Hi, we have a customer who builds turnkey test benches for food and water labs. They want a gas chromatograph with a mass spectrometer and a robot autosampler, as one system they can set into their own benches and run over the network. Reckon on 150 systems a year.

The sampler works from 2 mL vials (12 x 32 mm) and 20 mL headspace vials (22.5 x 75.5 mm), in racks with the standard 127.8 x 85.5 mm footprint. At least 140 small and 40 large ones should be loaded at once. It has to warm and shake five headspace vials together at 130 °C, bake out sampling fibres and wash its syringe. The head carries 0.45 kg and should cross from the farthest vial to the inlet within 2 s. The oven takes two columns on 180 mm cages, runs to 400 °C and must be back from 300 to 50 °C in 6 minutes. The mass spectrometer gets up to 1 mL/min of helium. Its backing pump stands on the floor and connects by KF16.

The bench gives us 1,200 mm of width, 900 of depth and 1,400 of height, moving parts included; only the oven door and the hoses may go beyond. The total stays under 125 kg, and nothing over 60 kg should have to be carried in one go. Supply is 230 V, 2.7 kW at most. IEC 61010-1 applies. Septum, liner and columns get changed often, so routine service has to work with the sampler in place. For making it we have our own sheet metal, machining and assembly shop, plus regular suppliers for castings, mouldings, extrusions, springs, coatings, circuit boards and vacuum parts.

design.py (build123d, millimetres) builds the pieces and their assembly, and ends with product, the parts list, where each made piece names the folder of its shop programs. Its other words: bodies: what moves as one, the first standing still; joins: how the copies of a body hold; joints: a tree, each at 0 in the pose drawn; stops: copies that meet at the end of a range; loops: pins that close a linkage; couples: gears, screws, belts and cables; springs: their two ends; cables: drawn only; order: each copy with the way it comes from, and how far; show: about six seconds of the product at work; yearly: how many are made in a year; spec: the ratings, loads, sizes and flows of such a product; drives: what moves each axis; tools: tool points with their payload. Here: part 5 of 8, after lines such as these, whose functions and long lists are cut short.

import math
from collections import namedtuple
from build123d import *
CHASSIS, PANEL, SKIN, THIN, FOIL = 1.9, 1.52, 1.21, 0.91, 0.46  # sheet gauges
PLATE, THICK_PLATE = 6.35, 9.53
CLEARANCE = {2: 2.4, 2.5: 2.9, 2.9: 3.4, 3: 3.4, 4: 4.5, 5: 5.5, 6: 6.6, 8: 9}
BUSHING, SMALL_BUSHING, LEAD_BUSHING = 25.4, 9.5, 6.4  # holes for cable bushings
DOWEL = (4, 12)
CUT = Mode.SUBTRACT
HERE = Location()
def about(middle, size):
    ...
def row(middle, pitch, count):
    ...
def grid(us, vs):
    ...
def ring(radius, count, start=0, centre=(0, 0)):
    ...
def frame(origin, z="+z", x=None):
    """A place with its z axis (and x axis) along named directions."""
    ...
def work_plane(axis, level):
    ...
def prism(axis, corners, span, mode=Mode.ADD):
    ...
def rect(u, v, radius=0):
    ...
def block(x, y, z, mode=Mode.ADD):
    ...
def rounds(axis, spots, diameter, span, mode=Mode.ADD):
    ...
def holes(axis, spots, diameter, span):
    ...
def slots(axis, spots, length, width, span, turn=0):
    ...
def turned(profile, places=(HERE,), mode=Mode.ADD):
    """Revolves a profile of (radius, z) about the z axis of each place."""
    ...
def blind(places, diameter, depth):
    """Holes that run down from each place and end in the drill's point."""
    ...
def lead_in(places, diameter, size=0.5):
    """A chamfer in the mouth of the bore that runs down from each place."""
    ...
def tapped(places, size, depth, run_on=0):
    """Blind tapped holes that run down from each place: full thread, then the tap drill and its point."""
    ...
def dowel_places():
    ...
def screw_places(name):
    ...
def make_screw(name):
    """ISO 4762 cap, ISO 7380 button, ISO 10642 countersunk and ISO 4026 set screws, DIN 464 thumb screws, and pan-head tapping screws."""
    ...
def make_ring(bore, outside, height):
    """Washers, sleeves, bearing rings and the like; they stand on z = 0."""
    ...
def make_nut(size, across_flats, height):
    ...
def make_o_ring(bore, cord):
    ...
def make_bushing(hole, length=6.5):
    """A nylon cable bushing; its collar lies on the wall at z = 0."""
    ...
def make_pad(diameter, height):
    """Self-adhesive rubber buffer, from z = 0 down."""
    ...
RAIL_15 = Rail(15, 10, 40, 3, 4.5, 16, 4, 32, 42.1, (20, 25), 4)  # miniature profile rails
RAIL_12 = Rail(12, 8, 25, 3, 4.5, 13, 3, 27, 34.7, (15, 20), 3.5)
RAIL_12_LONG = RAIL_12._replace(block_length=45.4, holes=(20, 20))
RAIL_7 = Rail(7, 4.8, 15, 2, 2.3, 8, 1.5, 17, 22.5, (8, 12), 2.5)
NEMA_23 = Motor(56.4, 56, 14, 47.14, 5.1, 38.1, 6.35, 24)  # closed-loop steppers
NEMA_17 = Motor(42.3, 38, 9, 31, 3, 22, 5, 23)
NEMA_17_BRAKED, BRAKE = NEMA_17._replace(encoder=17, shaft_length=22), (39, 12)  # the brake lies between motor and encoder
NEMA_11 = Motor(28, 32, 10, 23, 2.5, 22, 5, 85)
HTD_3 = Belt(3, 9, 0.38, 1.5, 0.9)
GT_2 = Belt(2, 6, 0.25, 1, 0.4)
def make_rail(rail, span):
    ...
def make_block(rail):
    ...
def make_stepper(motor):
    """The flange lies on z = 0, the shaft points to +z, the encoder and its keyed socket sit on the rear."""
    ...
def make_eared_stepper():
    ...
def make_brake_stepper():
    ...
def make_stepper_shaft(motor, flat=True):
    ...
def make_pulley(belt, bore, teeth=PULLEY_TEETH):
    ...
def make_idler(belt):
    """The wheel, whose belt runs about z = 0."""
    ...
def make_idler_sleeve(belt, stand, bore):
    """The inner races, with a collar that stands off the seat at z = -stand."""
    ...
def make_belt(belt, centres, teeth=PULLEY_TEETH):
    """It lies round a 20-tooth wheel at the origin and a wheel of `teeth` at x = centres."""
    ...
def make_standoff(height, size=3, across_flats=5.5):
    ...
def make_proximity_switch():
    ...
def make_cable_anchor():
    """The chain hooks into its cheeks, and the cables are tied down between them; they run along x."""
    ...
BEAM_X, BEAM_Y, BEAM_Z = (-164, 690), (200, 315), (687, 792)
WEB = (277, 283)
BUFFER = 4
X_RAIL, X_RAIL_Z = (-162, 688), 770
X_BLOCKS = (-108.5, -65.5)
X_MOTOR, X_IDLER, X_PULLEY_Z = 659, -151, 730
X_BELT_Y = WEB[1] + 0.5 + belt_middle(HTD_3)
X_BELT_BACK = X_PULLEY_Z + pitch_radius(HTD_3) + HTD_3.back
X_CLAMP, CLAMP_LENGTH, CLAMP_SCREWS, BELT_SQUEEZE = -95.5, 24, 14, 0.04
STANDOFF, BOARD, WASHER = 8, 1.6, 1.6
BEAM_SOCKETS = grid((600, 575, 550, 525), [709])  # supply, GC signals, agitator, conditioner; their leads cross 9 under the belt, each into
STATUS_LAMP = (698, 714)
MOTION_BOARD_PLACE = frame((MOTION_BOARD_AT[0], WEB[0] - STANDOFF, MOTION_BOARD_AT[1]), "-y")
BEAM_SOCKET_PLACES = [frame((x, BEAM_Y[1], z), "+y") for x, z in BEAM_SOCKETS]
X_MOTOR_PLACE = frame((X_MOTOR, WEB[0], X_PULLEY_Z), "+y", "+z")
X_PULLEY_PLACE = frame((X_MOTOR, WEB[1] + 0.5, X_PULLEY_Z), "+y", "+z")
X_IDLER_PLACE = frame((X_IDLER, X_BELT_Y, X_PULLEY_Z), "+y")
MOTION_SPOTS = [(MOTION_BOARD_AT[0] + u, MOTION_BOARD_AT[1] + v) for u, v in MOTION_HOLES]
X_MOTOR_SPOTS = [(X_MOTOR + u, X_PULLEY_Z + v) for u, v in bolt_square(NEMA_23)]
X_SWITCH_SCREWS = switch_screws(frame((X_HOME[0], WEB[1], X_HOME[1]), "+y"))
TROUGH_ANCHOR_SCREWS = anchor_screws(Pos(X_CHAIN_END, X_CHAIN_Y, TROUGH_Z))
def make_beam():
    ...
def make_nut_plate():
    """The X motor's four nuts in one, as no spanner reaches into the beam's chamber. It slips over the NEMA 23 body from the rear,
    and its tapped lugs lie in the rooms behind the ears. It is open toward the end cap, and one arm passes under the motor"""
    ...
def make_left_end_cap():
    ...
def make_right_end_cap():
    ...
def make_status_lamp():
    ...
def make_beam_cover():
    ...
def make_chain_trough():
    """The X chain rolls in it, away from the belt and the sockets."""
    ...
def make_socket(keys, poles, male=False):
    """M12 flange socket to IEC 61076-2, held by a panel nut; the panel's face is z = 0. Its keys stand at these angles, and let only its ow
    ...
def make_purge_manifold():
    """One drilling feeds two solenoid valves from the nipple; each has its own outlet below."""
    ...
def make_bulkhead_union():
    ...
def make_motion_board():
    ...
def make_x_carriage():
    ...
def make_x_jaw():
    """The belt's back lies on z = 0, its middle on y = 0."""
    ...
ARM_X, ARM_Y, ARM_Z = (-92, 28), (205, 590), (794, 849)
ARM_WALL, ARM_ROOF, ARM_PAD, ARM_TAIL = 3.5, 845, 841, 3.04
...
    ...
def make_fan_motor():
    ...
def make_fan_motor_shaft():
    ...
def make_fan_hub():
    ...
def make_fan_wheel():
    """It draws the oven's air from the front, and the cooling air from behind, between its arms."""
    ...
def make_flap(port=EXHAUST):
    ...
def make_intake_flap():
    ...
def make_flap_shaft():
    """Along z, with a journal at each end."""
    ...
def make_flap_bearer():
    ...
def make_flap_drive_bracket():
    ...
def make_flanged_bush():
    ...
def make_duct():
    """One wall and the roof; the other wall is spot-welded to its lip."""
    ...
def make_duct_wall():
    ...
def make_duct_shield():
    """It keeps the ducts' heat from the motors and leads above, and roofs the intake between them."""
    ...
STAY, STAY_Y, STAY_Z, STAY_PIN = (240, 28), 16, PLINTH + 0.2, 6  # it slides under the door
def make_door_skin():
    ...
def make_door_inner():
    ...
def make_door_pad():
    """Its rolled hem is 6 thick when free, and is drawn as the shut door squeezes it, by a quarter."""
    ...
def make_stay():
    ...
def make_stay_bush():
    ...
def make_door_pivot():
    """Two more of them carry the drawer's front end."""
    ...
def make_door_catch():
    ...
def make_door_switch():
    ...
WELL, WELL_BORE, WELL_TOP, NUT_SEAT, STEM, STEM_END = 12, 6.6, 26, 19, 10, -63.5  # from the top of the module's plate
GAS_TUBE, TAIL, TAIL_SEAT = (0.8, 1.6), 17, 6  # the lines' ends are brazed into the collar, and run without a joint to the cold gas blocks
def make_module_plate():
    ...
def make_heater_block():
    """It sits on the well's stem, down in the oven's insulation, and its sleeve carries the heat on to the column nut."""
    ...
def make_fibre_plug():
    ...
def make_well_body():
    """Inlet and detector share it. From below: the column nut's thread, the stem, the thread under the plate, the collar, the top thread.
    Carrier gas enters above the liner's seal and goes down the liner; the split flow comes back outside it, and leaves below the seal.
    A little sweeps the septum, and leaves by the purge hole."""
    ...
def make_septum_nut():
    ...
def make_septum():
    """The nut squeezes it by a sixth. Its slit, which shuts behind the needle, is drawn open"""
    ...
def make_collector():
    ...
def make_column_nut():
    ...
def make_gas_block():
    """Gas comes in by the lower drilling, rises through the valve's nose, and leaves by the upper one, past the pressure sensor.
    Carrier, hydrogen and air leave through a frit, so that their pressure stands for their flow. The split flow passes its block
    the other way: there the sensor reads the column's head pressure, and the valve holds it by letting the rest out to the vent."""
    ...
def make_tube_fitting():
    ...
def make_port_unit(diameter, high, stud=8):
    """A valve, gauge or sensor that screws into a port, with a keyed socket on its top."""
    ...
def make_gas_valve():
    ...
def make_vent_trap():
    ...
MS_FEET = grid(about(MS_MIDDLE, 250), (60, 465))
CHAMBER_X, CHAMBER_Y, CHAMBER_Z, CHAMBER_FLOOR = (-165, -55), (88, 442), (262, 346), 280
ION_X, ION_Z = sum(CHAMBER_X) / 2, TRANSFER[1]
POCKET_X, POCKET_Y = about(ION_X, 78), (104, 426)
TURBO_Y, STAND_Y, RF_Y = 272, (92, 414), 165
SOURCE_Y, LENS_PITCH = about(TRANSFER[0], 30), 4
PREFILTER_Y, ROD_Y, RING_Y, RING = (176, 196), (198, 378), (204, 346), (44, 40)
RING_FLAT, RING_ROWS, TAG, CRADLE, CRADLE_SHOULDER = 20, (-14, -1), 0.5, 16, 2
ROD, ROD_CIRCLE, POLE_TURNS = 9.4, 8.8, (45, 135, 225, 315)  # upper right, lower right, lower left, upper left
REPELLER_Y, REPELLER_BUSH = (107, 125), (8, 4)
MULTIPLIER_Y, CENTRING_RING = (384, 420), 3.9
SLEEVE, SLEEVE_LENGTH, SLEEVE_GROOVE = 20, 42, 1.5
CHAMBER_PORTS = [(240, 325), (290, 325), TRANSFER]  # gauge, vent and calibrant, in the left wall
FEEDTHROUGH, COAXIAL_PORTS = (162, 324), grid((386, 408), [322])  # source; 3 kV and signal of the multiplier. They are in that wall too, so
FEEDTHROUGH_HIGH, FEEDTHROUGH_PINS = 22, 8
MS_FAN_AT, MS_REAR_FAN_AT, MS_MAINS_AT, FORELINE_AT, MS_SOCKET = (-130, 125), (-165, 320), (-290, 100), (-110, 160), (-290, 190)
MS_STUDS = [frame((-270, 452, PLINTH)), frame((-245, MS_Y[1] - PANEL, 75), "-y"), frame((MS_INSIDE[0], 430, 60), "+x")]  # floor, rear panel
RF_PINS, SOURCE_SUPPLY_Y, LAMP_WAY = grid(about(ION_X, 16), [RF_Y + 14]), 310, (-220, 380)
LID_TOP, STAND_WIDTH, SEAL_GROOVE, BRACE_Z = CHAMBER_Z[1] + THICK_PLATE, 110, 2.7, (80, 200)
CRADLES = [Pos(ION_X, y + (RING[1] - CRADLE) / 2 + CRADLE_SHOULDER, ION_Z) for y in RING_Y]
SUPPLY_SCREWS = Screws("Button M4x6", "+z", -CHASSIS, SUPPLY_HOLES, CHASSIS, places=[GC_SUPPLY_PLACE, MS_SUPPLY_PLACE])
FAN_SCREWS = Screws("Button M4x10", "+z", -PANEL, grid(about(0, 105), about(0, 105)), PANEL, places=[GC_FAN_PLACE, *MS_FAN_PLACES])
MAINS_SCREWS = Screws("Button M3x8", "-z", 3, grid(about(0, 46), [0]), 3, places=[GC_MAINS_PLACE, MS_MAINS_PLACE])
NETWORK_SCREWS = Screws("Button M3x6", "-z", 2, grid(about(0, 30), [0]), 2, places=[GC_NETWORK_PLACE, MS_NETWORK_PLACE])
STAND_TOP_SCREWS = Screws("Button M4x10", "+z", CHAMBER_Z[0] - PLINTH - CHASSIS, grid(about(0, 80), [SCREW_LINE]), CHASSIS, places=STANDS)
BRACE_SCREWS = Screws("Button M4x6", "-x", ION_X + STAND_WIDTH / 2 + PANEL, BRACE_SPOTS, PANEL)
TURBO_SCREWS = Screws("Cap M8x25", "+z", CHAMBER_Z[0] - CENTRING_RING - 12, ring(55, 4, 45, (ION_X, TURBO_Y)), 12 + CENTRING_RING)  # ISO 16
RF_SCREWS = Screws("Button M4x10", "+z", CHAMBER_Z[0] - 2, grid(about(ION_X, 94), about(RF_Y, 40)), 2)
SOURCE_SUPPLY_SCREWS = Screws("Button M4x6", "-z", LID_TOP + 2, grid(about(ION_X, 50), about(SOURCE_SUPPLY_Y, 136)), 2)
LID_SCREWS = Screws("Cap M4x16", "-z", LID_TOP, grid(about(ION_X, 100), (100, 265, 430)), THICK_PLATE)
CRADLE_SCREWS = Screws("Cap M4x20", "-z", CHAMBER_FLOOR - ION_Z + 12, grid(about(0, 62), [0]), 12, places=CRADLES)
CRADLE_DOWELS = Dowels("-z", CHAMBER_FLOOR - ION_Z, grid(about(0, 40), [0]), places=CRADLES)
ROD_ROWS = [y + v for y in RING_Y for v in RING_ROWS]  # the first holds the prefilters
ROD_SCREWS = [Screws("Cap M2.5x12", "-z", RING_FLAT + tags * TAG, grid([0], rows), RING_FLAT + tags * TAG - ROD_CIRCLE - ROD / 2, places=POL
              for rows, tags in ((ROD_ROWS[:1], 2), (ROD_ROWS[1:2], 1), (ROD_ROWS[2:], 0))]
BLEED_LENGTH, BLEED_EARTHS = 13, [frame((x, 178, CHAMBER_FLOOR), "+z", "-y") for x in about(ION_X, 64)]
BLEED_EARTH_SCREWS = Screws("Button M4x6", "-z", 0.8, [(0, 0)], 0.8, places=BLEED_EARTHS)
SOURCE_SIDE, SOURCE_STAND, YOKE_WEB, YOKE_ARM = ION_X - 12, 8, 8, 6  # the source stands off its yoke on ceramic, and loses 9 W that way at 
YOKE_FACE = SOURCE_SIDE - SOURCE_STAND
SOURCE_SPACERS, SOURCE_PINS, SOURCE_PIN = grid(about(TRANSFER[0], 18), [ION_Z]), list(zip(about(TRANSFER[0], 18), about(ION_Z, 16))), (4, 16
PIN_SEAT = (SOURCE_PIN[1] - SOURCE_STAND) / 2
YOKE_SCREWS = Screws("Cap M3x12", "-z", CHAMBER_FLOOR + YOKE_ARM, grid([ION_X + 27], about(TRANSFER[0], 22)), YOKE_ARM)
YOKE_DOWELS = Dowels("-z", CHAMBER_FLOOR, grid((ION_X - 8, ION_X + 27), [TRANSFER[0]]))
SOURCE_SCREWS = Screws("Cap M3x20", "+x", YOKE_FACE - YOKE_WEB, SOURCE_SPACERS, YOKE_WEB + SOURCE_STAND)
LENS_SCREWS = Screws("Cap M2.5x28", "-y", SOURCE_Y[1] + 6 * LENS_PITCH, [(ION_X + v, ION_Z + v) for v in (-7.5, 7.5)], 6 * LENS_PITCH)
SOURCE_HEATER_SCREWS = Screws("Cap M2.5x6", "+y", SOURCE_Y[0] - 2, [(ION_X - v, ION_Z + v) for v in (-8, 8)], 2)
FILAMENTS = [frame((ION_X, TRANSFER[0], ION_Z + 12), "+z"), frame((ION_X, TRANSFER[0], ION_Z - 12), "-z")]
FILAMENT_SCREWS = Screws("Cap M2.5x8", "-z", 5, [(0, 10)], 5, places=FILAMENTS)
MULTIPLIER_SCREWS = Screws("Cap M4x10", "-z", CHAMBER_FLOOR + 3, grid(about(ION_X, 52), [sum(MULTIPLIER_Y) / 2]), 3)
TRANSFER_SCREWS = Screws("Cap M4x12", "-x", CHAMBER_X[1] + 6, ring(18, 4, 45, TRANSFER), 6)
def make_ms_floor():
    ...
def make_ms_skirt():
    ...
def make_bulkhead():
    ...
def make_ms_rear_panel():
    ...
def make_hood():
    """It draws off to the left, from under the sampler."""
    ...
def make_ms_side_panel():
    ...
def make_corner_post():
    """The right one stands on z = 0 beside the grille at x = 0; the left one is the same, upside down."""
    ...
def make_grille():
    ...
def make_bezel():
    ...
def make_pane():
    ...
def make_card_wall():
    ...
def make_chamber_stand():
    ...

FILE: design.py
def make_stand_brace():
    side = ION_X + STAND_WIDTH / 2
    with BuildPart() as brace:
        prism("x", rect((STAND_Y[0] + 4, sum(CHAMBER_Y) - STAND_Y[0] - 4), BRACE_Z, 4), (side, side + PANEL))
        BRACE_SCREWS.clear()
    return brace.part


def seal_track(width, span, mode):
    """The lid seal's path, 4 outside the pocket."""
    size = POCKET_X[1] - POCKET_X[0] + 8, POCKET_Y[1] - POCKET_Y[0] + 8
    with BuildSketch(work_plane("z", span[0])) as track:
        with Locations((ION_X, sum(POCKET_Y) / 2)):
            RectangleRounded(size[0] + width, size[1] + width, 14 + width / 2)
            RectangleRounded(size[0] - width, size[1] - width, 14 - width / 2, mode=CUT)
    extrude(track.sketch, amount=span[1] - span[0], mode=mode)


def make_chamber():
    with BuildPart() as chamber:
        block(CHAMBER_X, CHAMBER_Y, CHAMBER_Z)
        prism("z", rect(POCKET_X, POCKET_Y, 10), (CHAMBER_FLOOR, CHAMBER_Z[1]), CUT)
        seal_track(4, (CHAMBER_Z[1] - 2.4, CHAMBER_Z[1]), CUT)
        holes("z", [(ION_X, TURBO_Y)], 66, (CHAMBER_Z[0], CHAMBER_FLOOR))
        holes("z", [(ION_X, TURBO_Y)], 70, (CHAMBER_Z[0], CHAMBER_Z[0] + 4.5))  # ISO 1609 recess for the centring ring
        holes("z", RF_PINS, 6.2, (CHAMBER_Z[0], CHAMBER_FLOOR))
        holes("z", RF_PINS, 9.2, (CHAMBER_Z[0], CHAMBER_Z[0] + SEAL_GROOVE))  # O-rings, squeezed by a fifth; that of the transfer line by a quarter
        holes("x", [TRANSFER], SLEEVE, (POCKET_X[1], CHAMBER_X[1]))
        holes("x", [TRANSFER], SLEEVE + 5, (CHAMBER_X[1] - SLEEVE_GROOVE, CHAMBER_X[1]))
        holes("x", CHAMBER_PORTS, 8, (CHAMBER_X[0], POCKET_X[0]))
        holes("x", [FEEDTHROUGH, *COAXIAL_PORTS], 12, (CHAMBER_X[0], POCKET_X[0]))
        for screws in (TURBO_SCREWS, RF_SCREWS, LID_SCREWS, YOKE_SCREWS, MULTIPLIER_SCREWS, TRANSFER_SCREWS):
            screws.tap()
        for screws in (STAND_TOP_SCREWS, CRADLE_SCREWS, BLEED_EARTH_SCREWS):
            for place in screws.places:
                screws.tap(on=place)
        for place in CRADLES:
            CRADLE_DOWELS.press(on=place)
        YOKE_DOWELS.press()
    return chamber.part


def make_centring_ring():
    """Its O-ring is drawn as the flanges squeeze it; z = 0 is the middle."""
    half = CENTRING_RING / 2
    with BuildPart() as centring:
        turned([(33.5, -4), (34.95, -4), (34.95, -half), (43, -half), (43, half), (34.95, half), (34.95, 4), (33.5, 4)])
    return centring.part


def make_lid_seal():
    with BuildPart() as seal:
        seal_track(3, (CHAMBER_Z[1] - 2.4, CHAMBER_Z[1] + 0.6), Mode.ADD)
        fillet(seal.edges().group_by(Axis.Z)[0] + seal.edges().group_by(Axis.Z)[-1], 1.45)
    return seal.part


def make_chamber_lid():
    span = (CHAMBER_Z[1], CHAMBER_Z[1] + THICK_PLATE)
    with BuildPart() as lid:
        prism("z", rect(CHAMBER_X, CHAMBER_Y, 4), span)
        LID_SCREWS.clear()
        SOURCE_SUPPLY_SCREWS.tap()
    return lid.part


def make_feedthrough(diameter, pins):
    """Its ceramic nose passes the wall. The leads are pushed onto its pins while the lid is off."""
    nose = CHAMBER_X[0] - POCKET_X[0]
    with BuildPart() as unit:
        add(make_port_unit(diameter, FEEDTHROUGH_HIGH, 12))
        rounds("z", [(0, 0)], 10, (nose, 0))
        rounds("z", pins, 1, (nose - FEEDTHROUGH_PINS, nose))
    return unit.part


def make_source_supply():
    with BuildPart() as box:
        block(about(ION_X, 70), about(SOURCE_SUPPLY_Y, 120), (LID_TOP, LID_TOP + 35))
        block(about(ION_X, 70), about(SOURCE_SUPPLY_Y, 150), (LID_TOP, LID_TOP + 2))
        SOURCE_SUPPLY_SCREWS.clear()
    return box.part


def make_turbo_pump():
    top = CHAMBER_Z[0] - CENTRING_RING
    with BuildPart() as pump:
        turned([(0, top - 165), (42, top - 165), (47.5, top - 159), (47.5, top - 60), (44, top - 54), (44, top - 12), (65, top - 12), (65, top), (35, top), (35, top - 4.5), (33, top - 4.5), (33, top - 8), (0, top - 8)], [Pos(ION_X, TURBO_Y)])
        block((ION_X - 88, ION_X - 45), about(TURBO_Y, 60), (top - 160, top - 70))  # drive unit
        rounds("y", [FORELINE_AT], 20, (TURBO_Y, TURBO_Y + 72))
        rounds("y", [FORELINE_AT], 30, (TURBO_Y + 69, TURBO_Y + 72))  # KF16
        TURBO_SCREWS.clear()
    return pump.part


def make_rf_generator():
    top = CHAMBER_Z[0]
    with BuildPart() as box:
        block(about(ION_X, 78), about(RF_Y, 70), (top - 130, top))
        block(about(ION_X, 106), about(RF_Y, 70), (top - 2, top))
        rounds("z", RF_PINS, 6, (top, CHAMBER_FLOOR + 12))
        RF_SCREWS.clear()
    return box.part


def make_source_block():
    with BuildPart() as source:
        block(about(ION_X, 24), SOURCE_Y, about(ION_Z, 24))
        holes("y", [(ION_X, ION_Z)], 9, (SOURCE_Y[0] + 4, SOURCE_Y[1]))  # ion volume
        holes("z", [(ION_X, TRANSFER[0])], 2, about(ION_Z, 24))  # electron beam
        holes("x", [TRANSFER], 3.2, about(ION_X, 24))  # entries of calibrant and column
        holes("y", [(ION_X, ION_Z)], 5.1, SOURCE_Y)  # for the repeller's bushes
        SOURCE_SCREWS.tap(8)
        blind([frame((SOURCE_SIDE, *spot), "-x") for spot in SOURCE_PINS], SOURCE_PIN[0] + 0.02, PIN_SEAT + 0.5)
        LENS_SCREWS.tap()
        SOURCE_HEATER_SCREWS.tap()
        for place in FILAMENTS:
            FILAMENT_SCREWS.tap(on=place)
    return source.part


def make_repeller():
    """Its plate pushes the ions out of the ion volume; z = 0 is the end of its stem."""
    length = REPELLER_Y[1] - REPELLER_Y[0]
    with BuildPart() as repeller:
        turned([(0, 0), (1.1, 0), (1.5, 0.4), (1.5, length - 2), (4, length - 2), (4, length - 0.2), (3.8, length), (0, length)])
    return repeller.part


def make_repeller_bush():
    r, high = REPELLER_BUSH[0] / 2, REPELLER_BUSH[1]
    with BuildPart() as bush:
        turned([(1.55, -1.9), (2.5, -1.9), (2.5, 0), (r, 0), (r, high), (1.55, high)])
    return bush.part


def make_calibrant_valve():
    """Its vial of PFTBA hangs toward +x."""
    with BuildPart() as valve:
        add(make_port_unit(24, 40))
        rounds("x", [(0, 12)], 12, (0, 42))
    return valve.part


def make_source_heater():
    with BuildPart() as heater:
        block(about(ION_X, 22), (SOURCE_Y[0] - 2, SOURCE_Y[0]), about(ION_Z, 22))
        holes("y", [(ION_X, ION_Z)], REPELLER_BUSH[0] + 1, (SOURCE_Y[0] - 2, SOURCE_Y[0]))
        SOURCE_HEATER_SCREWS.clear()
    return heater.part


def make_magnet_yoke():
    """Dowels set it on the chamber's floor, and two ceramic pins set the source on it, so the lenses come back onto the quadrupole's axis."""
    low, top, back = CHAMBER_FLOOR, 2 * ION_Z - CHAMBER_FLOOR, YOKE_FACE - YOKE_WEB
    with BuildPart() as yoke:
        prism("y", [(ION_X + 34, low), (back, low), (back, top), (ION_X + 9, top), (ION_X + 9, top - YOKE_ARM), (YOKE_FACE, top - YOKE_ARM, 6.5),
                    (YOKE_FACE, low + YOKE_ARM, 6.5), (ION_X + 34, low + YOKE_ARM)], SOURCE_Y)
        YOKE_SCREWS.clear()
        YOKE_DOWELS.slip(YOKE_ARM)
        holes("x", [*SOURCE_SPACERS, TRANSFER], CLEARANCE[3], (back, YOKE_FACE))  # the source's screws, and the calibrant's line
        blind([frame((YOKE_FACE, *spot), "+x") for spot in SOURCE_PINS], SOURCE_PIN[0] + 0.02, PIN_SEAT + 0.5)
    return yoke.part


def make_filament():
    with BuildPart() as filament:
        block(about(0, 14), (-6, 14), (0, 5))
        rounds("x", grid((-2, 3), [2.5]), 1.2, (0, 17))
        FILAMENT_SCREWS.clear()
    return filament.part


LENS_POSTS = [(-7.5, 7.5), (7.5, -7.5)]  # z is the ion axis


def make_lens():
    with BuildPart() as lens:
        turned(rect((2, 14), (0, THIN)))
        holes("z", LENS_POSTS, 4.6, (0, THIN))
    return lens.part


def make_lens_spacer():
    """Its collars centre the next lens, and keep it off the screws."""
    with BuildPart() as spacer:
        turned(rect((7, 14), (0, LENS_PITCH - THIN)))
        rounds("z", LENS_POSTS, 4.4, (0, LENS_PITCH))
        holes("z", LENS_POSTS, CLEARANCE[2.5], (0, LENS_PITCH))
    return spacer.part


def pole(span):
    """Along z; the screws that draw it into its seats come from +x, and leave the side toward the ions whole."""
    length, r = span[1] - span[0], ROD / 2
    turned([(0, 0), (r - 0.4, 0), (r, 0.4), (r, length - 0.4), (r - 0.4, length), (0, length)])
    tapped([frame((r, 0, y - span[0]), "+x") for y in ROD_ROWS if span[0] < y < span[1]], 2.5, ROD_SCREWS[2].depth())


def make_quadrupole_rod():
    with BuildPart() as part:
        pole(ROD_Y)
    return part.part


def make_prefilter_rod():
    with BuildPart() as part:
        pole(PREFILTER_Y)
    return part.part


def make_rod_ring():
    """Its four open seats are ground to the rods' radius within 2 micrometres. A flat on top clocks it."""
    span = about(0, RING[1])
    with BuildPart() as holder:
        rounds("y", [(0, 0)], RING[0], span)
        holes("y", [(0, 0)], 22, span)
        holes("y", ring(ROD_CIRCLE, 4, POLE_TURNS[0]), ROD, span)
        block(about(0, 20), span, (RING[0] / 2 - 1, RING[0]), CUT)
        with Locations(*[Rot(0, turn, 0) for turn in POLE_TURNS]):
            block(about(0, 20), span, (RING_FLAT, RING[0]), CUT)
            holes("z", grid([0], RING_ROWS), CLEARANCE[2.5], (ROD_CIRCLE, RING_FLAT))
    return holder.part


def make_coupling_capacitor():
    """It passes a rod's RF on to its prefilter, and blocks the DC; its tags lie under the two screws."""
    pitch = RING_ROWS[1] - RING_ROWS[0]
    with BuildPart() as capacitor:
        prism("z", rect(about(0, 5.5), about(0, pitch + 5.5), 2.5), (0, TAG))
        block(about(0, 5.5), about(0, 6), (0, 3))
        holes("z", grid([0], about(0, pitch)), CLEARANCE[2.5], (0, TAG))
    return capacitor.part


def make_bleed_resistor():
    """Its tag lies under a prefilter's screw, and its lead goes to the chamber's floor: the prefilter carries RF only."""
    with BuildPart() as resistor:
        prism("z", rect(about(0, 5.5), (-5, 2.75), 2), (0, TAG))
        rounds("y", [(0, 1.6)], 3, (-BLEED_LENGTH, -4))
        holes("z", [(0, 0)], CLEARANCE[2.5], (0, TAG))
    return resistor.part


def make_cradle():
    low, (front, rear) = CHAMBER_FLOOR - ION_Z, about(0, CRADLE)
    with BuildPart() as cradle:
        prism("y", [(-36, low), (36, low), (36, low + 12), (25.5, low + 12, 1.7), (25.5, 28, 14), (-25.5, 28, 14), (-25.5, low + 12, 1.7), (-36, low + 12)], (front, rear))
        holes("y", [(0, 0)], RING[0] - 4, (front, rear))
        holes("y", [(0, 0)], RING[0] + 0.05, (front, rear - CRADLE_SHOULDER))
        lead_in([frame((0, front, 0), "-y")], RING[0] + 0.05)
        holes("z", [(0, 0)], 4, (0, 29))
        CRADLE_SCREWS.clear()
        CRADLE_DOWELS.slip()
    return cradle.part


def make_multiplier():
    with BuildPart() as multiplier:
        block(about(ION_X, 64), MULTIPLIER_Y, (CHAMBER_FLOOR, CHAMBER_FLOOR + 3))
        block(about(ION_X, 36), MULTIPLIER_Y, (CHAMBER_FLOOR, ION_Z + 22))
        holes("y", [(ION_X, ION_Z)], 10, (MULTIPLIER_Y[0], MULTIPLIER_Y[0] + 15))
        MULTIPLIER_SCREWS.clear()
    return multiplier.part


TRANSFER_PLACE, TRANSFER_TUBE, TRANSFER_LEAD = frame((CHAMBER_X[1], *TRANSFER), "+x"), 11.96, SLEEVE_LENGTH + 3.5


def make_transfer_sleeve():
    """The chamber's wall is z = 0. The hot tube is welded into the far end; the 1 mm wall passes 8 W to the flange, whose O-ring stays cool."""
    r, end = SLEEVE / 2, SLEEVE_LENGTH
    with BuildPart() as sleeve:
        turned([(r - 1, -5), (r - 0.425, -5), (r - 0.025, -4.6), (r - 0.025, 0), (24, 0), (24, 5.5), (23.5, 6), (r, 6), (r, end - 0.5), (r - 0.5, end), (6, end), (6, end - 3), (r - 1, end - 3)])
        holes("z", ring(18, 4, 45), CLEARANCE[4], (0, 6))
    return sleeve.part


def make_transfer_tube():
    length = OVEN_X[0] + 6 - CHAMBER_X[1]
    tip = ION_X + 12.5 - CHAMBER_X[1]
    with BuildPart() as tube:
        turned([(0.4, tip), (3, tip), (3, -8), (TRANSFER_TUBE / 2 - 1, -8), (TRANSFER_TUBE / 2, -6), (TRANSFER_TUBE / 2, length), (4, length), (4, length + 10), (0.4, length + 10)])
        turned(rect((TRANSFER_TUBE / 2, 12.5), (SLEEVE_LENGTH + 6, length - 8)))  # fibre jacket
    return tube.part


# ================================================================ ELECTRICS of both instruments
SWITCHES = [X_SWITCH_SCREWS, Y_SWITCH_SCREWS, Z_SWITCH_SCREWS, GUIDE_SWITCH_SCREWS, INDEX_SCREWS]
ANCHORS = [TROUGH_ANCHOR_SCREWS, X_ANCHOR_SCREWS, Y_ANCHOR_SCREWS, ROOF_ANCHOR_SCREWS, SLIDE_ANCHOR_SCREWS]
STUDS, STUD_COLLAR, TAG_THICK, TOOTHED_WASHER = GC_STUDS + MS_STUDS + OVEN_BAY_STUDS, 1, 0.8, 0.5


def make_control_board():
    with BuildPart() as board:
        prism("z", rect(about(0, CONTROL_BOARD[0]), about(0, CONTROL_BOARD[1])), (0, BOARD))
        holes("z", CONTROL_HOLES, 3.2, (0, BOARD))
    return board.part


def make_ms_board():
    return make_control_board()


def make_power_supply():
    long, wide, high = SUPPLY
    with BuildPart() as supply:
        block(about(0, long), about(0, wide), (0, high))
        block((long / 2 - 18, long / 2), about(0, wide - 3), (16, high), CUT)  # terminal row
        holes("z", grid([long / 2 - 8], row(0, 9.5, 9)), 6, (13, 16))
        slots("z", grid(row(-12, 16, 10), about(0, 50)), 36, 5, (high - 1, high), 90)
        SUPPLY_SCREWS.tap(5.5)
    return supply.part


def make_cooling_fan():
    with BuildPart() as fan:
        prism("z", rect(about(0, FAN), about(0, FAN), 6), (0, 25))
        holes("z", [(0, 0)], 115, (0, 25))
        rounds("z", [(0, 0)], 42, (0, 22))
        with PolarLocations(38, 7):
            with Locations(Pos(0, 0, 12) * Rot(35, 0, 0)):
                Box(40, 22, 1.5)
        FAN_SCREWS.tap(10)
    return fan.part


def make_mains_inlet():
    wide, high, deep = MAINS_BODY
    half = [(18.5, -34, 2), (18.5, -10), (28, -4, 3), (28, 4, 3), (18.5, 10), (18.5, 34, 2)]
    with BuildPart() as inlet:
        prism("z", half + [(-u, -v, *r) for u, v, *r in half], (0, 3))
        block(about(0, wide), about(0, high), (-deep, 0))
        block(about(0, 29), (-29, -7), (-19, 3), CUT)  # IEC 60320 C20
        block(about(0, 22), (10, 26), (3, 6))
        MAINS_SCREWS.clear()
    return inlet.part


def make_fuse_holder():
    with BuildPart() as holder:
        turned([(0, -FUSE_BODY), (5, -FUSE_BODY), (5, -8), (6, -8), (6, 0), (7.5, 0), (7.5, 2), (6, 2), (6, 7), (0, 7)])
        block(about(0, 9), about(0, 1.2), (5.5, 7), CUT)
    return holder.part


def make_network_port():
    with BuildPart() as port:
        prism("z", rect(about(0, 38), about(0, 24), 3), (0, 2))
        block(about(0, NETWORK_BODY), about(0, NETWORK_BODY), (-30, 0))
        block(about(0, 11.8), about(0, 8.4), (-13, 2), CUT)  # RJ45
        NETWORK_SCREWS.clear()
    return port.part


def make_relay():
    with BuildPart() as relay:
        block((BAY_WALL, BAY_WALL + 4), about(RELAY_AT[0], 45), about(RELAY_AT[1], 58))
        block((BAY_WALL, BAY_WALL + 24), about(RELAY_AT[0], 45), about(RELAY_AT[1], 38))
        RELAY_SCREWS.clear()
    return relay.part


def make_earth_stud():
    with BuildPart() as stud:
        turned([(0, 0), (2.75, 0), (2.75, STUD_COLLAR), (2, STUD_COLLAR), (2, 9.6), (1.6, 10), (0, 10)])
    return stud.part


def make_earth_tag():
    with BuildPart() as tag:
        turned(rect((2.15, 4.5), (0, TAG_THICK)))
        block((3, 16), about(0, 4), (0, TAG_THICK))
    return tag.part


# ================================================================ ASSEMBLY
if __name__ == "__main__":
    beam = make_beam()
    left_end_cap = make_left_end_cap()
    right_end_cap = make_right_end_cap()
    status_lamp = make_status_lamp()
    beam_cover = make_beam_cover()
    chain_trough = make_chain_trough()
    cable_anchor = make_cable_anchor()
    proximity_switch = make_proximity_switch()
    dowel = make_dowel(*DOWEL)
    supply_inlet = make_socket((90, 225, 315), 4, male=True)
    supply_outlet = make_socket((90, 225, 315), 4)
    link_socket = make_socket([90], 8)
    panel_socket = make_socket((45, 135, 270), 8)
    conditioner_socket = make_socket((0, 180), 5)
    fuse_holder = make_fuse_holder()
    purge_manifold = make_purge_manifold()
    bulkhead_union = make_bulkhead_union()
    panel_nut = make_nut(12, 14, 3)
    motion_board = make_motion_board()
    standoff = make_standoff(STANDOFF)
    x_carriage = make_x_carriage()
    x_jaw = make_x_jaw()
    x_rail = make_rail(RAIL_15, X_RAIL)
    block_15 = make_block(RAIL_15)
    stepper_57 = make_eared_stepper()
    stepper_57_shaft = make_stepper_shaft(NEMA_23)
    nut_plate = make_nut_plate()
    large_washer = make_ring(4.3, 12, WASHER)
    x_pulley = make_pulley(HTD_3, NEMA_23.shaft)
    x_idler = make_idler(HTD_3)
    x_idler_sleeve = make_idler_sleeve(HTD_3, X_BELT_Y - WEB[1], 4.2)
    x_belt = make_belt(HTD_3, X_MOTOR - X_IDLER)
    buffer = make_pad(8, BUFFER)
    arm = make_arm()
    arm_nose = make_arm_nose()
    arm_tail = make_arm_tail()
    saddle = make_saddle()
    cable_arm = make_cable_arm()
    belt_jaw = make_belt_jaw()
    belt_anvil = make_belt_anvil()
    motor_plate = make_motor_plate()
    idler_plate = make_idler_plate()
    y_rail = make_rail(RAIL_12, Y_RAIL)
    block_12 = make_block(RAIL_12)
    stepper_42 = make_stepper(NEMA_17)
    stepper_42_shaft = make_stepper_shaft(NEMA_17)
    brake_stepper = make_brake_stepper()
    brake_stepper_shaft = make_stepper_shaft(NEMA_17_BRAKED)
    pulley = make_pulley(GT_2, NEMA_17.shaft)
    idler = make_idler(GT_2)
    idler_sleeve = make_idler_sleeve(GT_2, IDLER_STAND, 4)
    y_belt = make_belt(GT_2, Y_MOTOR - Y_IDLER)
    tower = make_tower()
    cable_grip = make_cable_grip()
    tower_cap = make_tower_cap()
    tower_shoe = make_tower_shoe()
    tower_cover = make_tower_cover()
    slide = make_slide()
    belt_lug = make_belt_lug()
    stud_buffer = make_stud_buffer()
    guide_block = make_guide_block()
    syringe_holder = make_syringe_holder()
    syringe_clip = make_syringe_clip()
    syringe = make_syringe()
    syringe_plunger = make_syringe_plunger()
    plunger_carriage = make_plunger_carriage()
    plunger_motor_plate = make_plunger_motor_plate()
    guide_foot = make_guide_foot()
    guide_rod = make_guide_rod()
    guide_flag = make_guide_flag()
    e_clip = make_e_clip()
    guide_spring = make_guide_spring()

    balance_spring = make_balance_spring()
    guide_bush = make_ring(4.05, 7.03, 10)
    vial_magnet = make_vial_magnet()
    tool_socket = make_port_unit(10, 14)
    z_rail = make_rail(RAIL_12, Z_RAIL)
    long_block_12 = make_block(RAIL_12_LONG)
    z_belt = make_belt(GT_2, Z_MOTOR - Z_IDLER)
    small_buffer = make_pad(6, BUFFER)
    plunger_rail = make_rail(RAIL_7, PLUNGER_RAIL)
    block_7 = make_block(RAIL_7)
    stepper_28 = make_stepper(NEMA_11)
    lead_screw = make_stepper_shaft(NEMA_11, flat=False)
    lead_nut = make_ring(NEMA_11.shaft + 0.1, 8.46, 10)
    clamp = make_clamp()
    clamp_jaw = make_clamp_jaw()
    leg = make_leg()
    tray_hanger = make_tray_hanger()
    tray_holder = make_tray_holder()
    rack_catch = make_rack_catch()
    small_rack = make_small_rack()
    large_rack = make_large_rack()
    amber_vial = make_vial(SMALL_VIAL, 9)
    clear_vial = make_vial(SMALL_VIAL, 9)
    blue_cap = make_vial_cap(9, 6)
    headspace_vial = make_vial(LARGE_VIAL, 17)
    steel_cap = make_vial_cap(17, 12)
    agitator_hanger = make_agitator_hanger()
    agitator_base = make_agitator_base()
    flat_motor = make_flat_motor()
    flat_motor_shaft = make_flat_motor_shaft()
    eccentric = make_eccentric()
    shaker_carrier = make_shaker_carrier()
    vial_block = make_vial_block()
    agitator_jacket = make_agitator_jacket()
    lead_bushing = make_bushing(LEAD_BUSHING, 4)
    agitator_lid = make_agitator_lid()
    lid_bridge = make_lid_bridge()
    lid_knob = make_knob(10, 20, 4, 6)
    cover_knob = make_knob(12, 10, 3, 6)
    lid_pin = make_dowel(3, 18)
    orbit_pin = make_dowel(4, 30)
    bearing_inner_ring = make_ring(BEARING[0], 10.6, BEARING[2])
    bearing_outer_ring = make_ring(10.8, *BEARING[1:])
    cartridge_heater = make_dowel(CARTRIDGE, 40)
    sensor_probe = make_dowel(CARTRIDGE, 40)
    agitator_cutout = make_dowel(CARTRIDGE, 40)
    conditioner_post = make_conditioner_post()
    conditioner_case = make_conditioner_case()
    small_bushing = make_bushing(SMALL_BUSHING)
    conditioner_top = make_conditioner_top()
    conditioner_bottom = make_conditioner_bottom()
    conditioner_block = make_conditioner_block()
    fibre_hood = make_fibre_hood()
    long_pillar = make_ring(4.3, 9, PILLARS[0])
    short_pillar = make_ring(4.3, 9, PILLARS[1])
    conditioner_port = make_conditioner_port()
    port_nut = make_nut(6, 10, 3)
    purge_valve = make_knob(14, 14, 6, 10)
    wash_post = make_wash_post()
    wash_arm = make_wash_arm()
    wash_vial = make_vial(WASH_VIAL, 17)
    black_cap = make_vial_cap(17, 12)
    gc_floor = make_gc_floor()
    gc_skirt = make_gc_skirt()
    corner_skirt = make_corner_skirt()
    rubber_foot = make_rubber_foot()
    front_frame = make_front_frame()
    left_panel = make_left_panel()
    partition = make_partition()
    cable_bushing = make_bushing(BUSHING)
    drawer = make_drawer()
    gc_rear_panel = make_gc_rear_panel()
    right_panel = make_right_panel()
    clinch_nut = make_clinch_nut(5)
    small_clinch_nut = make_clinch_nut(4)
    deck = make_deck()
    foot_rail = make_foot_rail()
    inlet_cover = make_inlet_cover()
    inlet_hatch = make_inlet_hatch()
    left_foot = make_left_foot()
    side_bar = make_side_bar()
    leg_shelf = make_leg_shelf()
    black_strip = make_black_strip()
    top_cover = make_top_cover()
    cover_post = make_cover_post()
    detector_hatch = make_detector_hatch()
    rear_cover = make_rear_cover()
    console = make_console()
    fascia = make_fascia()
    touchscreen = make_touchscreen()
    key = make_key()
    emergency_button = make_emergency_button()
    button_nut = make_nut(16, 19, 3)
    oven_shell = make_oven_shell()
    insulation = make_insulation()
    liner_wrap = make_liner_wrap()
    liner_side = make_liner_side()
    oven_heater = make_oven_heater()
    oven_sensor = make_probe()
    oven_cutout = make_probe()
    baffle = make_baffle()
    baffle_post = make_standoff(POST_LENGTH, 4, 7)
    spacer_tube = make_ring(4.3, 6, BACK_FIBRE)
    column_hook = make_column_hook()
    column = make_column()
    motor_bracket = make_motor_bracket()
    fan_motor = make_fan_motor()
    fan_motor_shaft = make_fan_motor_shaft()
    fan_hub = make_fan_hub()
    fan_wheel = make_fan_wheel()
    flap = make_flap()
    intake_flap = make_intake_flap()
    flap_shaft = make_flap_shaft()
    flap_bearer = make_flap_bearer()
    flap_drive_bracket = make_flap_drive_bracket()
    flanged_bush = make_flanged_bush()
    flap_pulley = make_pulley(GT_2, 6, FLAP_TEETH)
    flap_belt = make_belt(GT_2, FLAP_CENTRES, FLAP_TEETH)
    duct = make_duct()
    duct_wall = make_duct_wall()
    duct_shield = make_duct_shield()
    door_skin = make_door_skin()
    door_inner = make_door_inner()
    door_pad = make_door_pad()
    retainer = make_ring(3.2, 20, 1)
    stay = make_stay()
    stay_pin = make_dowel(STAY_PIN, 8)
    stay_bush = make_stay_bush()
    door_pivot = make_door_pivot()
    door_catch = make_door_catch()
    door_switch = make_door_switch()
    module_plate = make_module_plate()
    lead_eyelet = make_bushing(SMALL_BUSHING)
    heater_block = make_heater_block()
    fibre_plug = make_fibre_plug()
    well_body = make_well_body()
    well_nut = make_nut(WELL, 19, 6)
    septum_nut = make_septum_nut()
    septum = make_septum()
    inlet_liner = make_ring(4, 6.4, 78.5)
    liner_seal = make_o_ring(6.2, 1)
    jet_seal = make_ring(6.4, 8, 1)
    collector = make_collector()
    column_nut = make_column_nut()
    gas_block = make_gas_block()
    gas_line_end = make_ring(*GAS_TUBE, TAIL)
    tube_fitting = make_tube_fitting()
    frit_fitting = make_tube_fitting()
    gas_valve = make_gas_valve()
    pressure_sensor = make_port_unit(18, 30)
    vent_trap = make_vent_trap()
    ms_floor = make_ms_floor()
    ms_skirt = make_ms_skirt()
    bulkhead = make_bulkhead()
    ms_rear_panel = make_ms_rear_panel()
    hood = make_hood()
    ms_side_panel = make_ms_side_panel()
    corner_post = make_corner_post()
    grille = make_grille()
    bezel = make_bezel()
    pane = make_pane()
    card_wall = make_card_wall()
    chamber_stand = make_chamber_stand()
    stand_brace = make_stand_brace()
    chamber = make_chamber()
    pin_seal = make_o_ring(6, 2)
    transfer_seal = make_o_ring(SLEEVE, 2)
    centring_ring = make_centring_ring()
    lid_seal = make_lid_seal()
    chamber_lid = make_chamber_lid()
    source_supply = make_source_supply()
    turbo_pump = make_turbo_pump()
    rf_generator = make_rf_generator()
    source_block = make_source_block()
    repeller = make_repeller()
    repeller_bush = make_repeller_bush()
    repeller_nut = make_nut(3, 5.5, 2.4)
    source_heater = make_source_heater()
    magnet_yoke = make_magnet_yoke()
    source_spacer = make_ring(3.2, 6, SOURCE_STAND)
    source_pin = make_dowel(*SOURCE_PIN)
    source_magnet = make_dowel(10, 8)
    filament = make_filament()
    lens = make_lens()
    lens_spacer = make_lens_spacer()
    quadrupole_rod = make_quadrupole_rod()
    prefilter_rod = make_prefilter_rod()
    rod_ring = make_rod_ring()
    coupling_capacitor = make_coupling_capacitor()
    bleed_resistor = make_bleed_resistor()
    cradle = make_cradle()
    multiplier = make_multiplier()
    transfer_sleeve = make_transfer_sleeve()
    transfer_tube = make_transfer_tube()
    ion_gauge = make_port_unit(40, 62)
    vacuum_valve = make_port_unit(24, 40)
    calibrant_valve = make_calibrant_valve()
    feedthrough = make_feedthrough(26, ring(3.9, 10) + ring(1.6, 4))
    coaxial_feedthrough = make_feedthrough(18, [(0, 0)])
    control_board = make_control_board()
    ms_board = make_ms_board()
    power_supply = make_power_supply()
    cooling_fan = make_cooling_fan()
    mains_inlet = make_mains_inlet()
    network_port = make_network_port()
    relay = make_relay()
    earth_stud = make_earth_stud()
    earth_tag = make_earth_tag()
    toothed_washer = make_ring(4.3, 8, TOOTHED_WASHER)
    earth_nut = make_nut(4, 7, 3.2)

    def screws(name):
        screw = make_screw(name)
        return [place * screw for place in screw_places(name)]

    assembly = Compound(children=[
        HERE * beam,  # Beam-1
        HERE * left_end_cap,  # Left end cap-1
        HERE * right_end_cap,  # Right end cap-1
        frame((STATUS_LAMP[0], BEAM_Y[0], STATUS_LAMP[1]), "-y") * status_lamp,  # Status lamp-1
        HERE * beam_cover,  # Beam cover-1
        HERE * chain_trough,  # Chain trough-1
        *[pattern.places[0] * cable_anchor for pattern in ANCHORS],  # Cable anchor
        *[pattern.places[0] * proximity_switch for pattern in SWITCHES],  # Proximity switch
        *[place * dowel for place in dowel_places()],  # Dowel
        BEAM_SOCKET_PLACES[0] * supply_inlet,  # Supply inlet-1
        BEAM_SOCKET_PLACES[1] * link_socket,  # Link socket-1
        BEAM_SOCKET_PLACES[2] * panel_socket,  # Panel socket-1
        BEAM_SOCKET_PLACES[3] * conditioner_socket,  # Conditioner socket-1
        *[frame((x, BEAM_Y[1] - PANEL, z), "-y") * panel_nut for x, z in BEAM_SOCKETS],  # Panel nut
        HERE * purge_manifold,  # Purge manifold-1
        MOTION_BOARD_PLACE * motion_board,  # Motion board-1
        *[frame((x, WEB[0], z), "-y") * standoff for x, z in MOTION_SPOTS],  # Standoff
        HERE * x_carriage,  # X carriage-1
        Pos(X_CLAMP, X_BELT_Y, X_BELT_BACK) * x_jaw,  # X jaw-1
        frame((sum(X_RAIL) / 2, WEB[1], X_RAIL_Z), "+y") * x_rail,  # X rail-1
        *[frame((x, WEB[1], X_RAIL_Z), "+y") * block_15 for x in X_BLOCKS],  # Block 15
        X_MOTOR_PLACE * stepper_57,  # Stepper 57-1
        X_MOTOR_PLACE * stepper_57_shaft,  # Stepper 57 shaft-1
        X_MOTOR_PLACE * nut_plate,  # Nut plate-1
        *[frame((x, WEB[1], z), "+y") * large_washer for x, z in X_MOTOR_SPOTS],  # Large washer
        X_PULLEY_PLACE * x_pulley,  # X pulley-1
        X_IDLER_PLACE * x_idler,  # X idler-1
        X_IDLER_PLACE * x_idler_sleeve,  # X idler sleeve-1
        X_IDLER_PLACE * x_belt,  # X belt-1
        *[place * buffer for place in [frame((BEAM_X[0], 304, X_RAIL_Z), "-x"), frame((BEAM_X[1], 304, X_RAIL_Z), "+x")]],  # Buffer
        HERE * arm,  # Arm-1
        HERE * arm_nose,  # Arm nose-1
        HERE * arm_tail,  # Arm tail-1
        HERE * saddle,  # Saddle-1
        HERE * cable_arm,  # Cable arm-1
        Y_JAW_PLACE * belt_jaw,  # Belt jaw-1
        Y_JAW_PLACE * belt_anvil,  # Belt anvil-1
        *[place * motor_plate for place in [Y_MOTOR_PLACE, Z_MOTOR_PLACE]],  # Motor plate
        *[place * idler_plate for place in [Y_IDLER_PLACE, Z_IDLER_PLACE]],  # Idler plate
        frame((Y_RAIL_X, sum(Y_RAIL) / 2, ARM_PAD), "-z", "+y") * y_rail,  # Y rail-1
        *[frame((Y_RAIL_X, y, ARM_PAD), "-z", "+y") * block_12 for y in Y_BLOCKS],  # Block 12
        Y_MOTOR_PLACE * stepper_42,  # Stepper 42-1
        Y_MOTOR_PLACE * stepper_42_shaft,  # Stepper 42 shaft-1
        Z_MOTOR_PLACE * brake_stepper,  # Brake stepper 42-1
        Z_MOTOR_PLACE * brake_stepper_shaft,  # Brake stepper 42 shaft-1
        *[place * pulley for place in PULLEY_PLACES],  # Pulley
        Y_IDLER_PLACE * idler,  # Idler-1
        Z_IDLER_PLACE * idler,  # Idler-2
        *[place * idler_sleeve for place in [Y_IDLER_PLACE, Z_IDLER_PLACE]],  # Idler sleeve
        frame((Y_BELT_X, Y_IDLER, Y_PULLEY_Z), "+x", "+y") * y_belt,  # Y belt-1
        *[place * buffer for place in [frame((Y_RAIL_X, ARM_Y[0], TABLE_Z[0] + 4.5), "-y"), frame((Y_RAIL_X - 11, ARM_Y[1], 834), "+y")]],  # Buffer
        HERE * tower,  # Tower-1
        HERE * cable_grip,  # Cable grip-1
        HERE * tower_cap,  # Tower cap-1
        HERE * tower_shoe,  # Tower shoe-1
        HERE * tower_cover,  # Tower cover-1
        HERE * slide,  # Slide-1
        HERE * belt_lug,  # Belt lug-1
        frame((Z_STOP[0], SLIDE_BACK, Z_STOP[1]), "+y") * stud_buffer,  # Stud buffer-1
        HERE * guide_block,  # Guide block-1
        HERE * syringe_holder,  # Syringe holder-1
        HERE * syringe_clip,  # Syringe clip-1
        Pos(*NEEDLE) * syringe,  # Syringe-1
        Pos(*NEEDLE) * syringe_plunger,  # Syringe plunger-1
        HERE * plunger_carriage,  # Plunger carriage-1
        HERE * plunger_motor_plate,  # Plunger motor plate-1
        HERE * guide_foot,  # Guide foot-1
        *[Pos(*spot, FOOT_Z[0]) * guide_rod for spot in GUIDE_RODS],  # Guide rod
        *[frame((*spot, GUIDE_BLOCK_Z[1]), "+z", "+y") * e_clip for spot in GUIDE_RODS],  # E clip
        HERE * guide_flag,  # Guide flag-1
        *[Pos(*spot, FOOT_Z[1]) * guide_spring for spot in GUIDE_RODS],  # Guide spring
        Pos(*SPRING_AT, SPRING_Z[0] + 1.5) * balance_spring,  # Balance spring-1
        *[Pos(*spot, z) * guide_bush for z in (GUIDE_BLOCK_Z[0], GUIDE_BLOCK_Z[1] - 10) for spot in GUIDE_RODS],  # Guide bush
        Pos(*NEEDLE, FOOT_NOSE) * vial_magnet,  # Vial magnet-1
        frame((TOOL_SOCKET[0], SLIDE_FACE, TOOL_SOCKET[1]), "-y") * tool_socket,  # Tool socket-1
        frame((Z_RAIL_X, SLIDE_BACK, sum(Z_RAIL) / 2), "+y", "+z") * z_rail,  # Z rail-1
        frame((Z_RAIL_X, SLIDE_BACK, Z_BLOCK), "+y", "+z") * long_block_12,  # Long block 12-1
        Z_IDLER_PLACE * z_belt,  # Z belt-1
        Z_JAW_PLACE * belt_jaw,  # Belt jaw-2
        Z_JAW_PLACE * belt_anvil,  # Belt anvil-2
        Pos(Z_MOTOR_X + DRIVE_PLATE / 2, SLIDE_BACK - PLATE / 2, SLIDE_Z[1] + BUFFER) * small_buffer,  # Small buffer-1
        frame((NEEDLE[0], SLIDE_FACE, sum(PLUNGER_RAIL) / 2), "-y", "+z") * plunger_rail,  # Plunger rail-1
        frame((NEEDLE[0], SLIDE_FACE, PLUNGER_BLOCK), "-y", "+z") * block_7,  # Block 7-1
        PLUNGER_MOTOR_PLACE * stepper_28,  # Stepper 28-1
        PLUNGER_MOTOR_PLACE * lead_screw,  # Lead screw-1
        Pos(*LEAD_SCREW, PLUNGER_CARRIAGE_Z[1] - 10) * lead_nut,  # Lead nut-1
        *[place * clamp for place in CLAMPS],  # Clamp
        *[place * clamp_jaw for place in CLAMPS],  # Clamp jaw
        *[place * leg for place in LEGS],  # Leg
        *[Pos(x) * tray_hanger for x in TRAY_HANGER_X],  # Tray hanger
        *[place * tray_holder for place in TRAYS],  # Tray holder
        *[place * seat * rack_catch for place in TRAYS for seat in RACK_CATCHES],  # Rack catch
        *[Pos(TRAY_X[0], y, TRAY_FLOOR) * small_rack for y in RACK_Y],  # Small rack
        *[Pos(TRAY_X[1], y, TRAY_FLOOR) * large_rack for y in RACK_Y],  # Large rack
        *[small_place(*seat) * amber_vial for seat in AMBER_SEATS],  # Amber vial
        *[small_place(*seat) * clear_vial for seat in CLEAR_SEATS],  # Clear vial
        *[small_place(*seat) * Pos(0, 0, SMALL_VIAL[1]) * blue_cap for seat in AMBER_SEATS + CLEAR_SEATS],  # Blue cap
        *[large_place(*seat) * headspace_vial for seat in LARGE_SEATS],  # Headspace vial
        *[large_place(*seat) * Pos(0, 0, LARGE_VIAL[1]) * steel_cap for seat in LARGE_SEATS],  # Steel cap
        *[Pos(x) * agitator_hanger for x in AGITATOR_HANGER_X],  # Agitator hanger
        ORBIT * agitator_base,  # Agitator base-1
        ORBIT * flat_motor,  # Flat motor-1
        ORBIT * flat_motor_shaft,  # Flat motor shaft-1
        ORBIT * eccentric,  # Eccentric-1
        SHAKEN * shaker_carrier,  # Shaker carrier-1
        SHAKEN * vial_block,  # Vial block-1
        SHAKEN * agitator_jacket,  # Agitator jacket-1
        SHAKEN * frame((0, JACKET[1] / 2, LEAD_WAY_Z), "+y") * lead_bushing,  # Lead bushing-1
        Pos(AGITATOR[0]) * agitator_lid,  # Agitator lid-1
        Pos(AGITATOR[0]) * lid_bridge,  # Lid bridge-1
        Pos(AGITATOR[0] + LID_KNOB[0], LID_KNOB[1], LID_HINGE[1] + LID_THICK / 2) * lid_knob,  # Lid knob-1
        *[frame((AGITATOR[0] + side * 0.82, *LID_HINGE), way) * lid_pin for side, way in zip(BETWEEN_HANGERS, ("-x", "+x"))],  # Lid pin
        ORBIT * Pos(ORBIT_PIN, -THROW, AGITATOR_BASE_Z[1] - 9.5) * orbit_pin,  # Orbit pin-1
        *[place * bearing_inner_ring for place in BEARING_PLACES],  # Bearing inner ring
        *[place * bearing_outer_ring for place in BEARING_PLACES],  # Bearing outer ring
        SHAKEN * Pos(*VIAL_CARTRIDGES[0], VIAL_BLOCK_TOP - 40) * cartridge_heater,  # Cartridge heater-1
        SHAKEN * Pos(*VIAL_CARTRIDGES[1], VIAL_BLOCK_TOP - 40) * agitator_cutout,  # Agitator cutout-1
        SHAKEN * Pos(*VIAL_CARTRIDGES[2], VIAL_BLOCK_TOP - 40) * sensor_probe,  # Sensor probe-1
        POSTS[0] * conditioner_post,  # Conditioner post-1
        POSTS[0] * conditioner_case,  # Conditioner case-1
        frame((CONDITIONER_X, CONDITIONER_Y[1] - 6, CONDITIONER_WAY[1]), "-y") * small_bushing,  # Small bushing-1
        frame((CONDITIONER_X, POST_REAR, CONDITIONER_WAY[1]), "+y") * small_bushing,  # Small bushing-2
        POSTS[0] * conditioner_top,  # Conditioner top-1
        POSTS[0] * conditioner_bottom,  # Conditioner bottom-1
        POSTS[0] * conditioner_block,  # Conditioner block-1
        POSTS[0] * fibre_hood,  # Fibre hood-1
        POSTS[0] * Pos(*CONDITIONER_PILLAR, CONDITIONER_INSIDE[0]) * long_pillar,  # Long pillar-1
        POSTS[0] * Pos(*CONDITIONER_PILLAR, CONDITIONER_BLOCK_Z[1]) * short_pillar,  # Short pillar-1
        POSTS[0] * Pos(0, CONDITIONER_PORT, CONDITIONER_Z[1] + CONDITIONER_LID) * conditioner_port,  # Conditioner port-1
        POSTS[0] * Pos(0, CONDITIONER_PORT, CONDITIONER_INSIDE[1] - 3) * port_nut,  # Port nut-1
        frame((CONDITIONER_X, CONDITIONER_Y[0], CONDITIONER_VALVE_Z), "-y") * purge_valve,  # Purge valve-1
        POSTS[0] * Pos(*CONDITIONER_CARTRIDGES[0], CONDITIONER_BLOCK_Z[0]) * cartridge_heater,  # Cartridge heater-2
        POSTS[0] * Pos(*CONDITIONER_CARTRIDGES[1], CONDITIONER_BLOCK_Z[0]) * sensor_probe,  # Sensor probe-2
        POSTS[1] * wash_post,  # Wash post-1
        POSTS[1] * wash_arm,  # Wash arm-1
        POSTS[1] * Pos(*WASH_NESTS[0], WASH_Z[0] + 5) * wash_vial,  # Wash vial-1

        POSTS[1] * Pos(*WASH_NESTS[0], WASH_Z[0] + 5 + WASH_VIAL[1]) * black_cap,  # Black cap-1
        HERE * gc_floor,  # GC floor-1
        HERE * gc_skirt,  # GC skirt-1
        HERE * corner_skirt,  # Corner skirt-1
        *[Pos(*spot) * rubber_foot for spot in GC_FEET + MS_FEET],  # Rubber foot
        HERE * front_frame,  # Front frame-1
        HERE * left_panel,  # Left panel-1
        HERE * partition,  # Partition-1
        *[frame((BAY_WALL, *way), "+x") * cable_bushing for way in PARTITION_WAYS],  # Cable bushing
        HERE * drawer,  # Drawer-1
        HERE * gc_rear_panel,  # GC rear panel-1
        GC_SOCKET_PLACES[0] * supply_outlet,  # Supply outlet-1
        *[place * link_socket for place in GC_SOCKET_PLACES[1:]],  # Link socket
        frame((SAMPLER_FUSE[0], DRAWER_FACE, SAMPLER_FUSE[1]), "+y") * fuse_holder,  # Fuse holder-1
        *[frame((x, GC_DEPTH, z), "+y") * bulkhead_union for x, z in GC_GAS_AT],  # Bulkhead union
        *[frame((x, GC_DEPTH, z), "-y") * panel_nut for x, z in (*GC_SOCKETS, SAMPLER_FUSE)],  # Panel nut
        *[frame((x, GC_DEPTH - PANEL, z), "-y") * panel_nut for x, z in GC_GAS_AT],  # Panel nut
        HERE * right_panel,  # Right panel-1
        *[frame((GC_WIDTH - PANEL, head.position.Y, head.position.Z), "-x") * clinch_nut for head in SIDE_BAR_SCREWS.heads],  # Clinch nut
        *[frame((x, GC_DEPTH - PANEL, z), "-y") * small_clinch_nut for x, z in DRAWER_SPOTS],  # Small clinch nut
        HERE * deck,  # Deck-1
        HERE * foot_rail,  # Foot rail-1
        HERE * inlet_cover,  # Inlet cover-1
        Pos(*COVER_KNOB, LEDGE) * cover_knob,  # Cover knob-1
        HERE * inlet_hatch,  # Inlet hatch-1
        HERE * left_foot,  # Left foot-1
        HERE * side_bar,  # Side bar-1
        HERE * leg_shelf,  # Leg shelf-1
        HERE * black_strip,  # Black strip-1
        HERE * top_cover,  # Top cover-1
        *[Pos(*spot, DECK_TOP) * cover_post for spot in COVER_POSTS],  # Cover post
        HERE * detector_hatch,  # Detector hatch-1
        HERE * rear_cover,  # Rear cover-1
        HERE * console,  # Console-1
        FASCIA * fascia,  # Fascia-1
        FASCIA * touchscreen,  # Touchscreen-1
        *[FASCIA * Pos(*spot) * key for spot in KEYS],  # Key
        FASCIA * Pos(0, STOP_V) * emergency_button,  # Emergency button-1
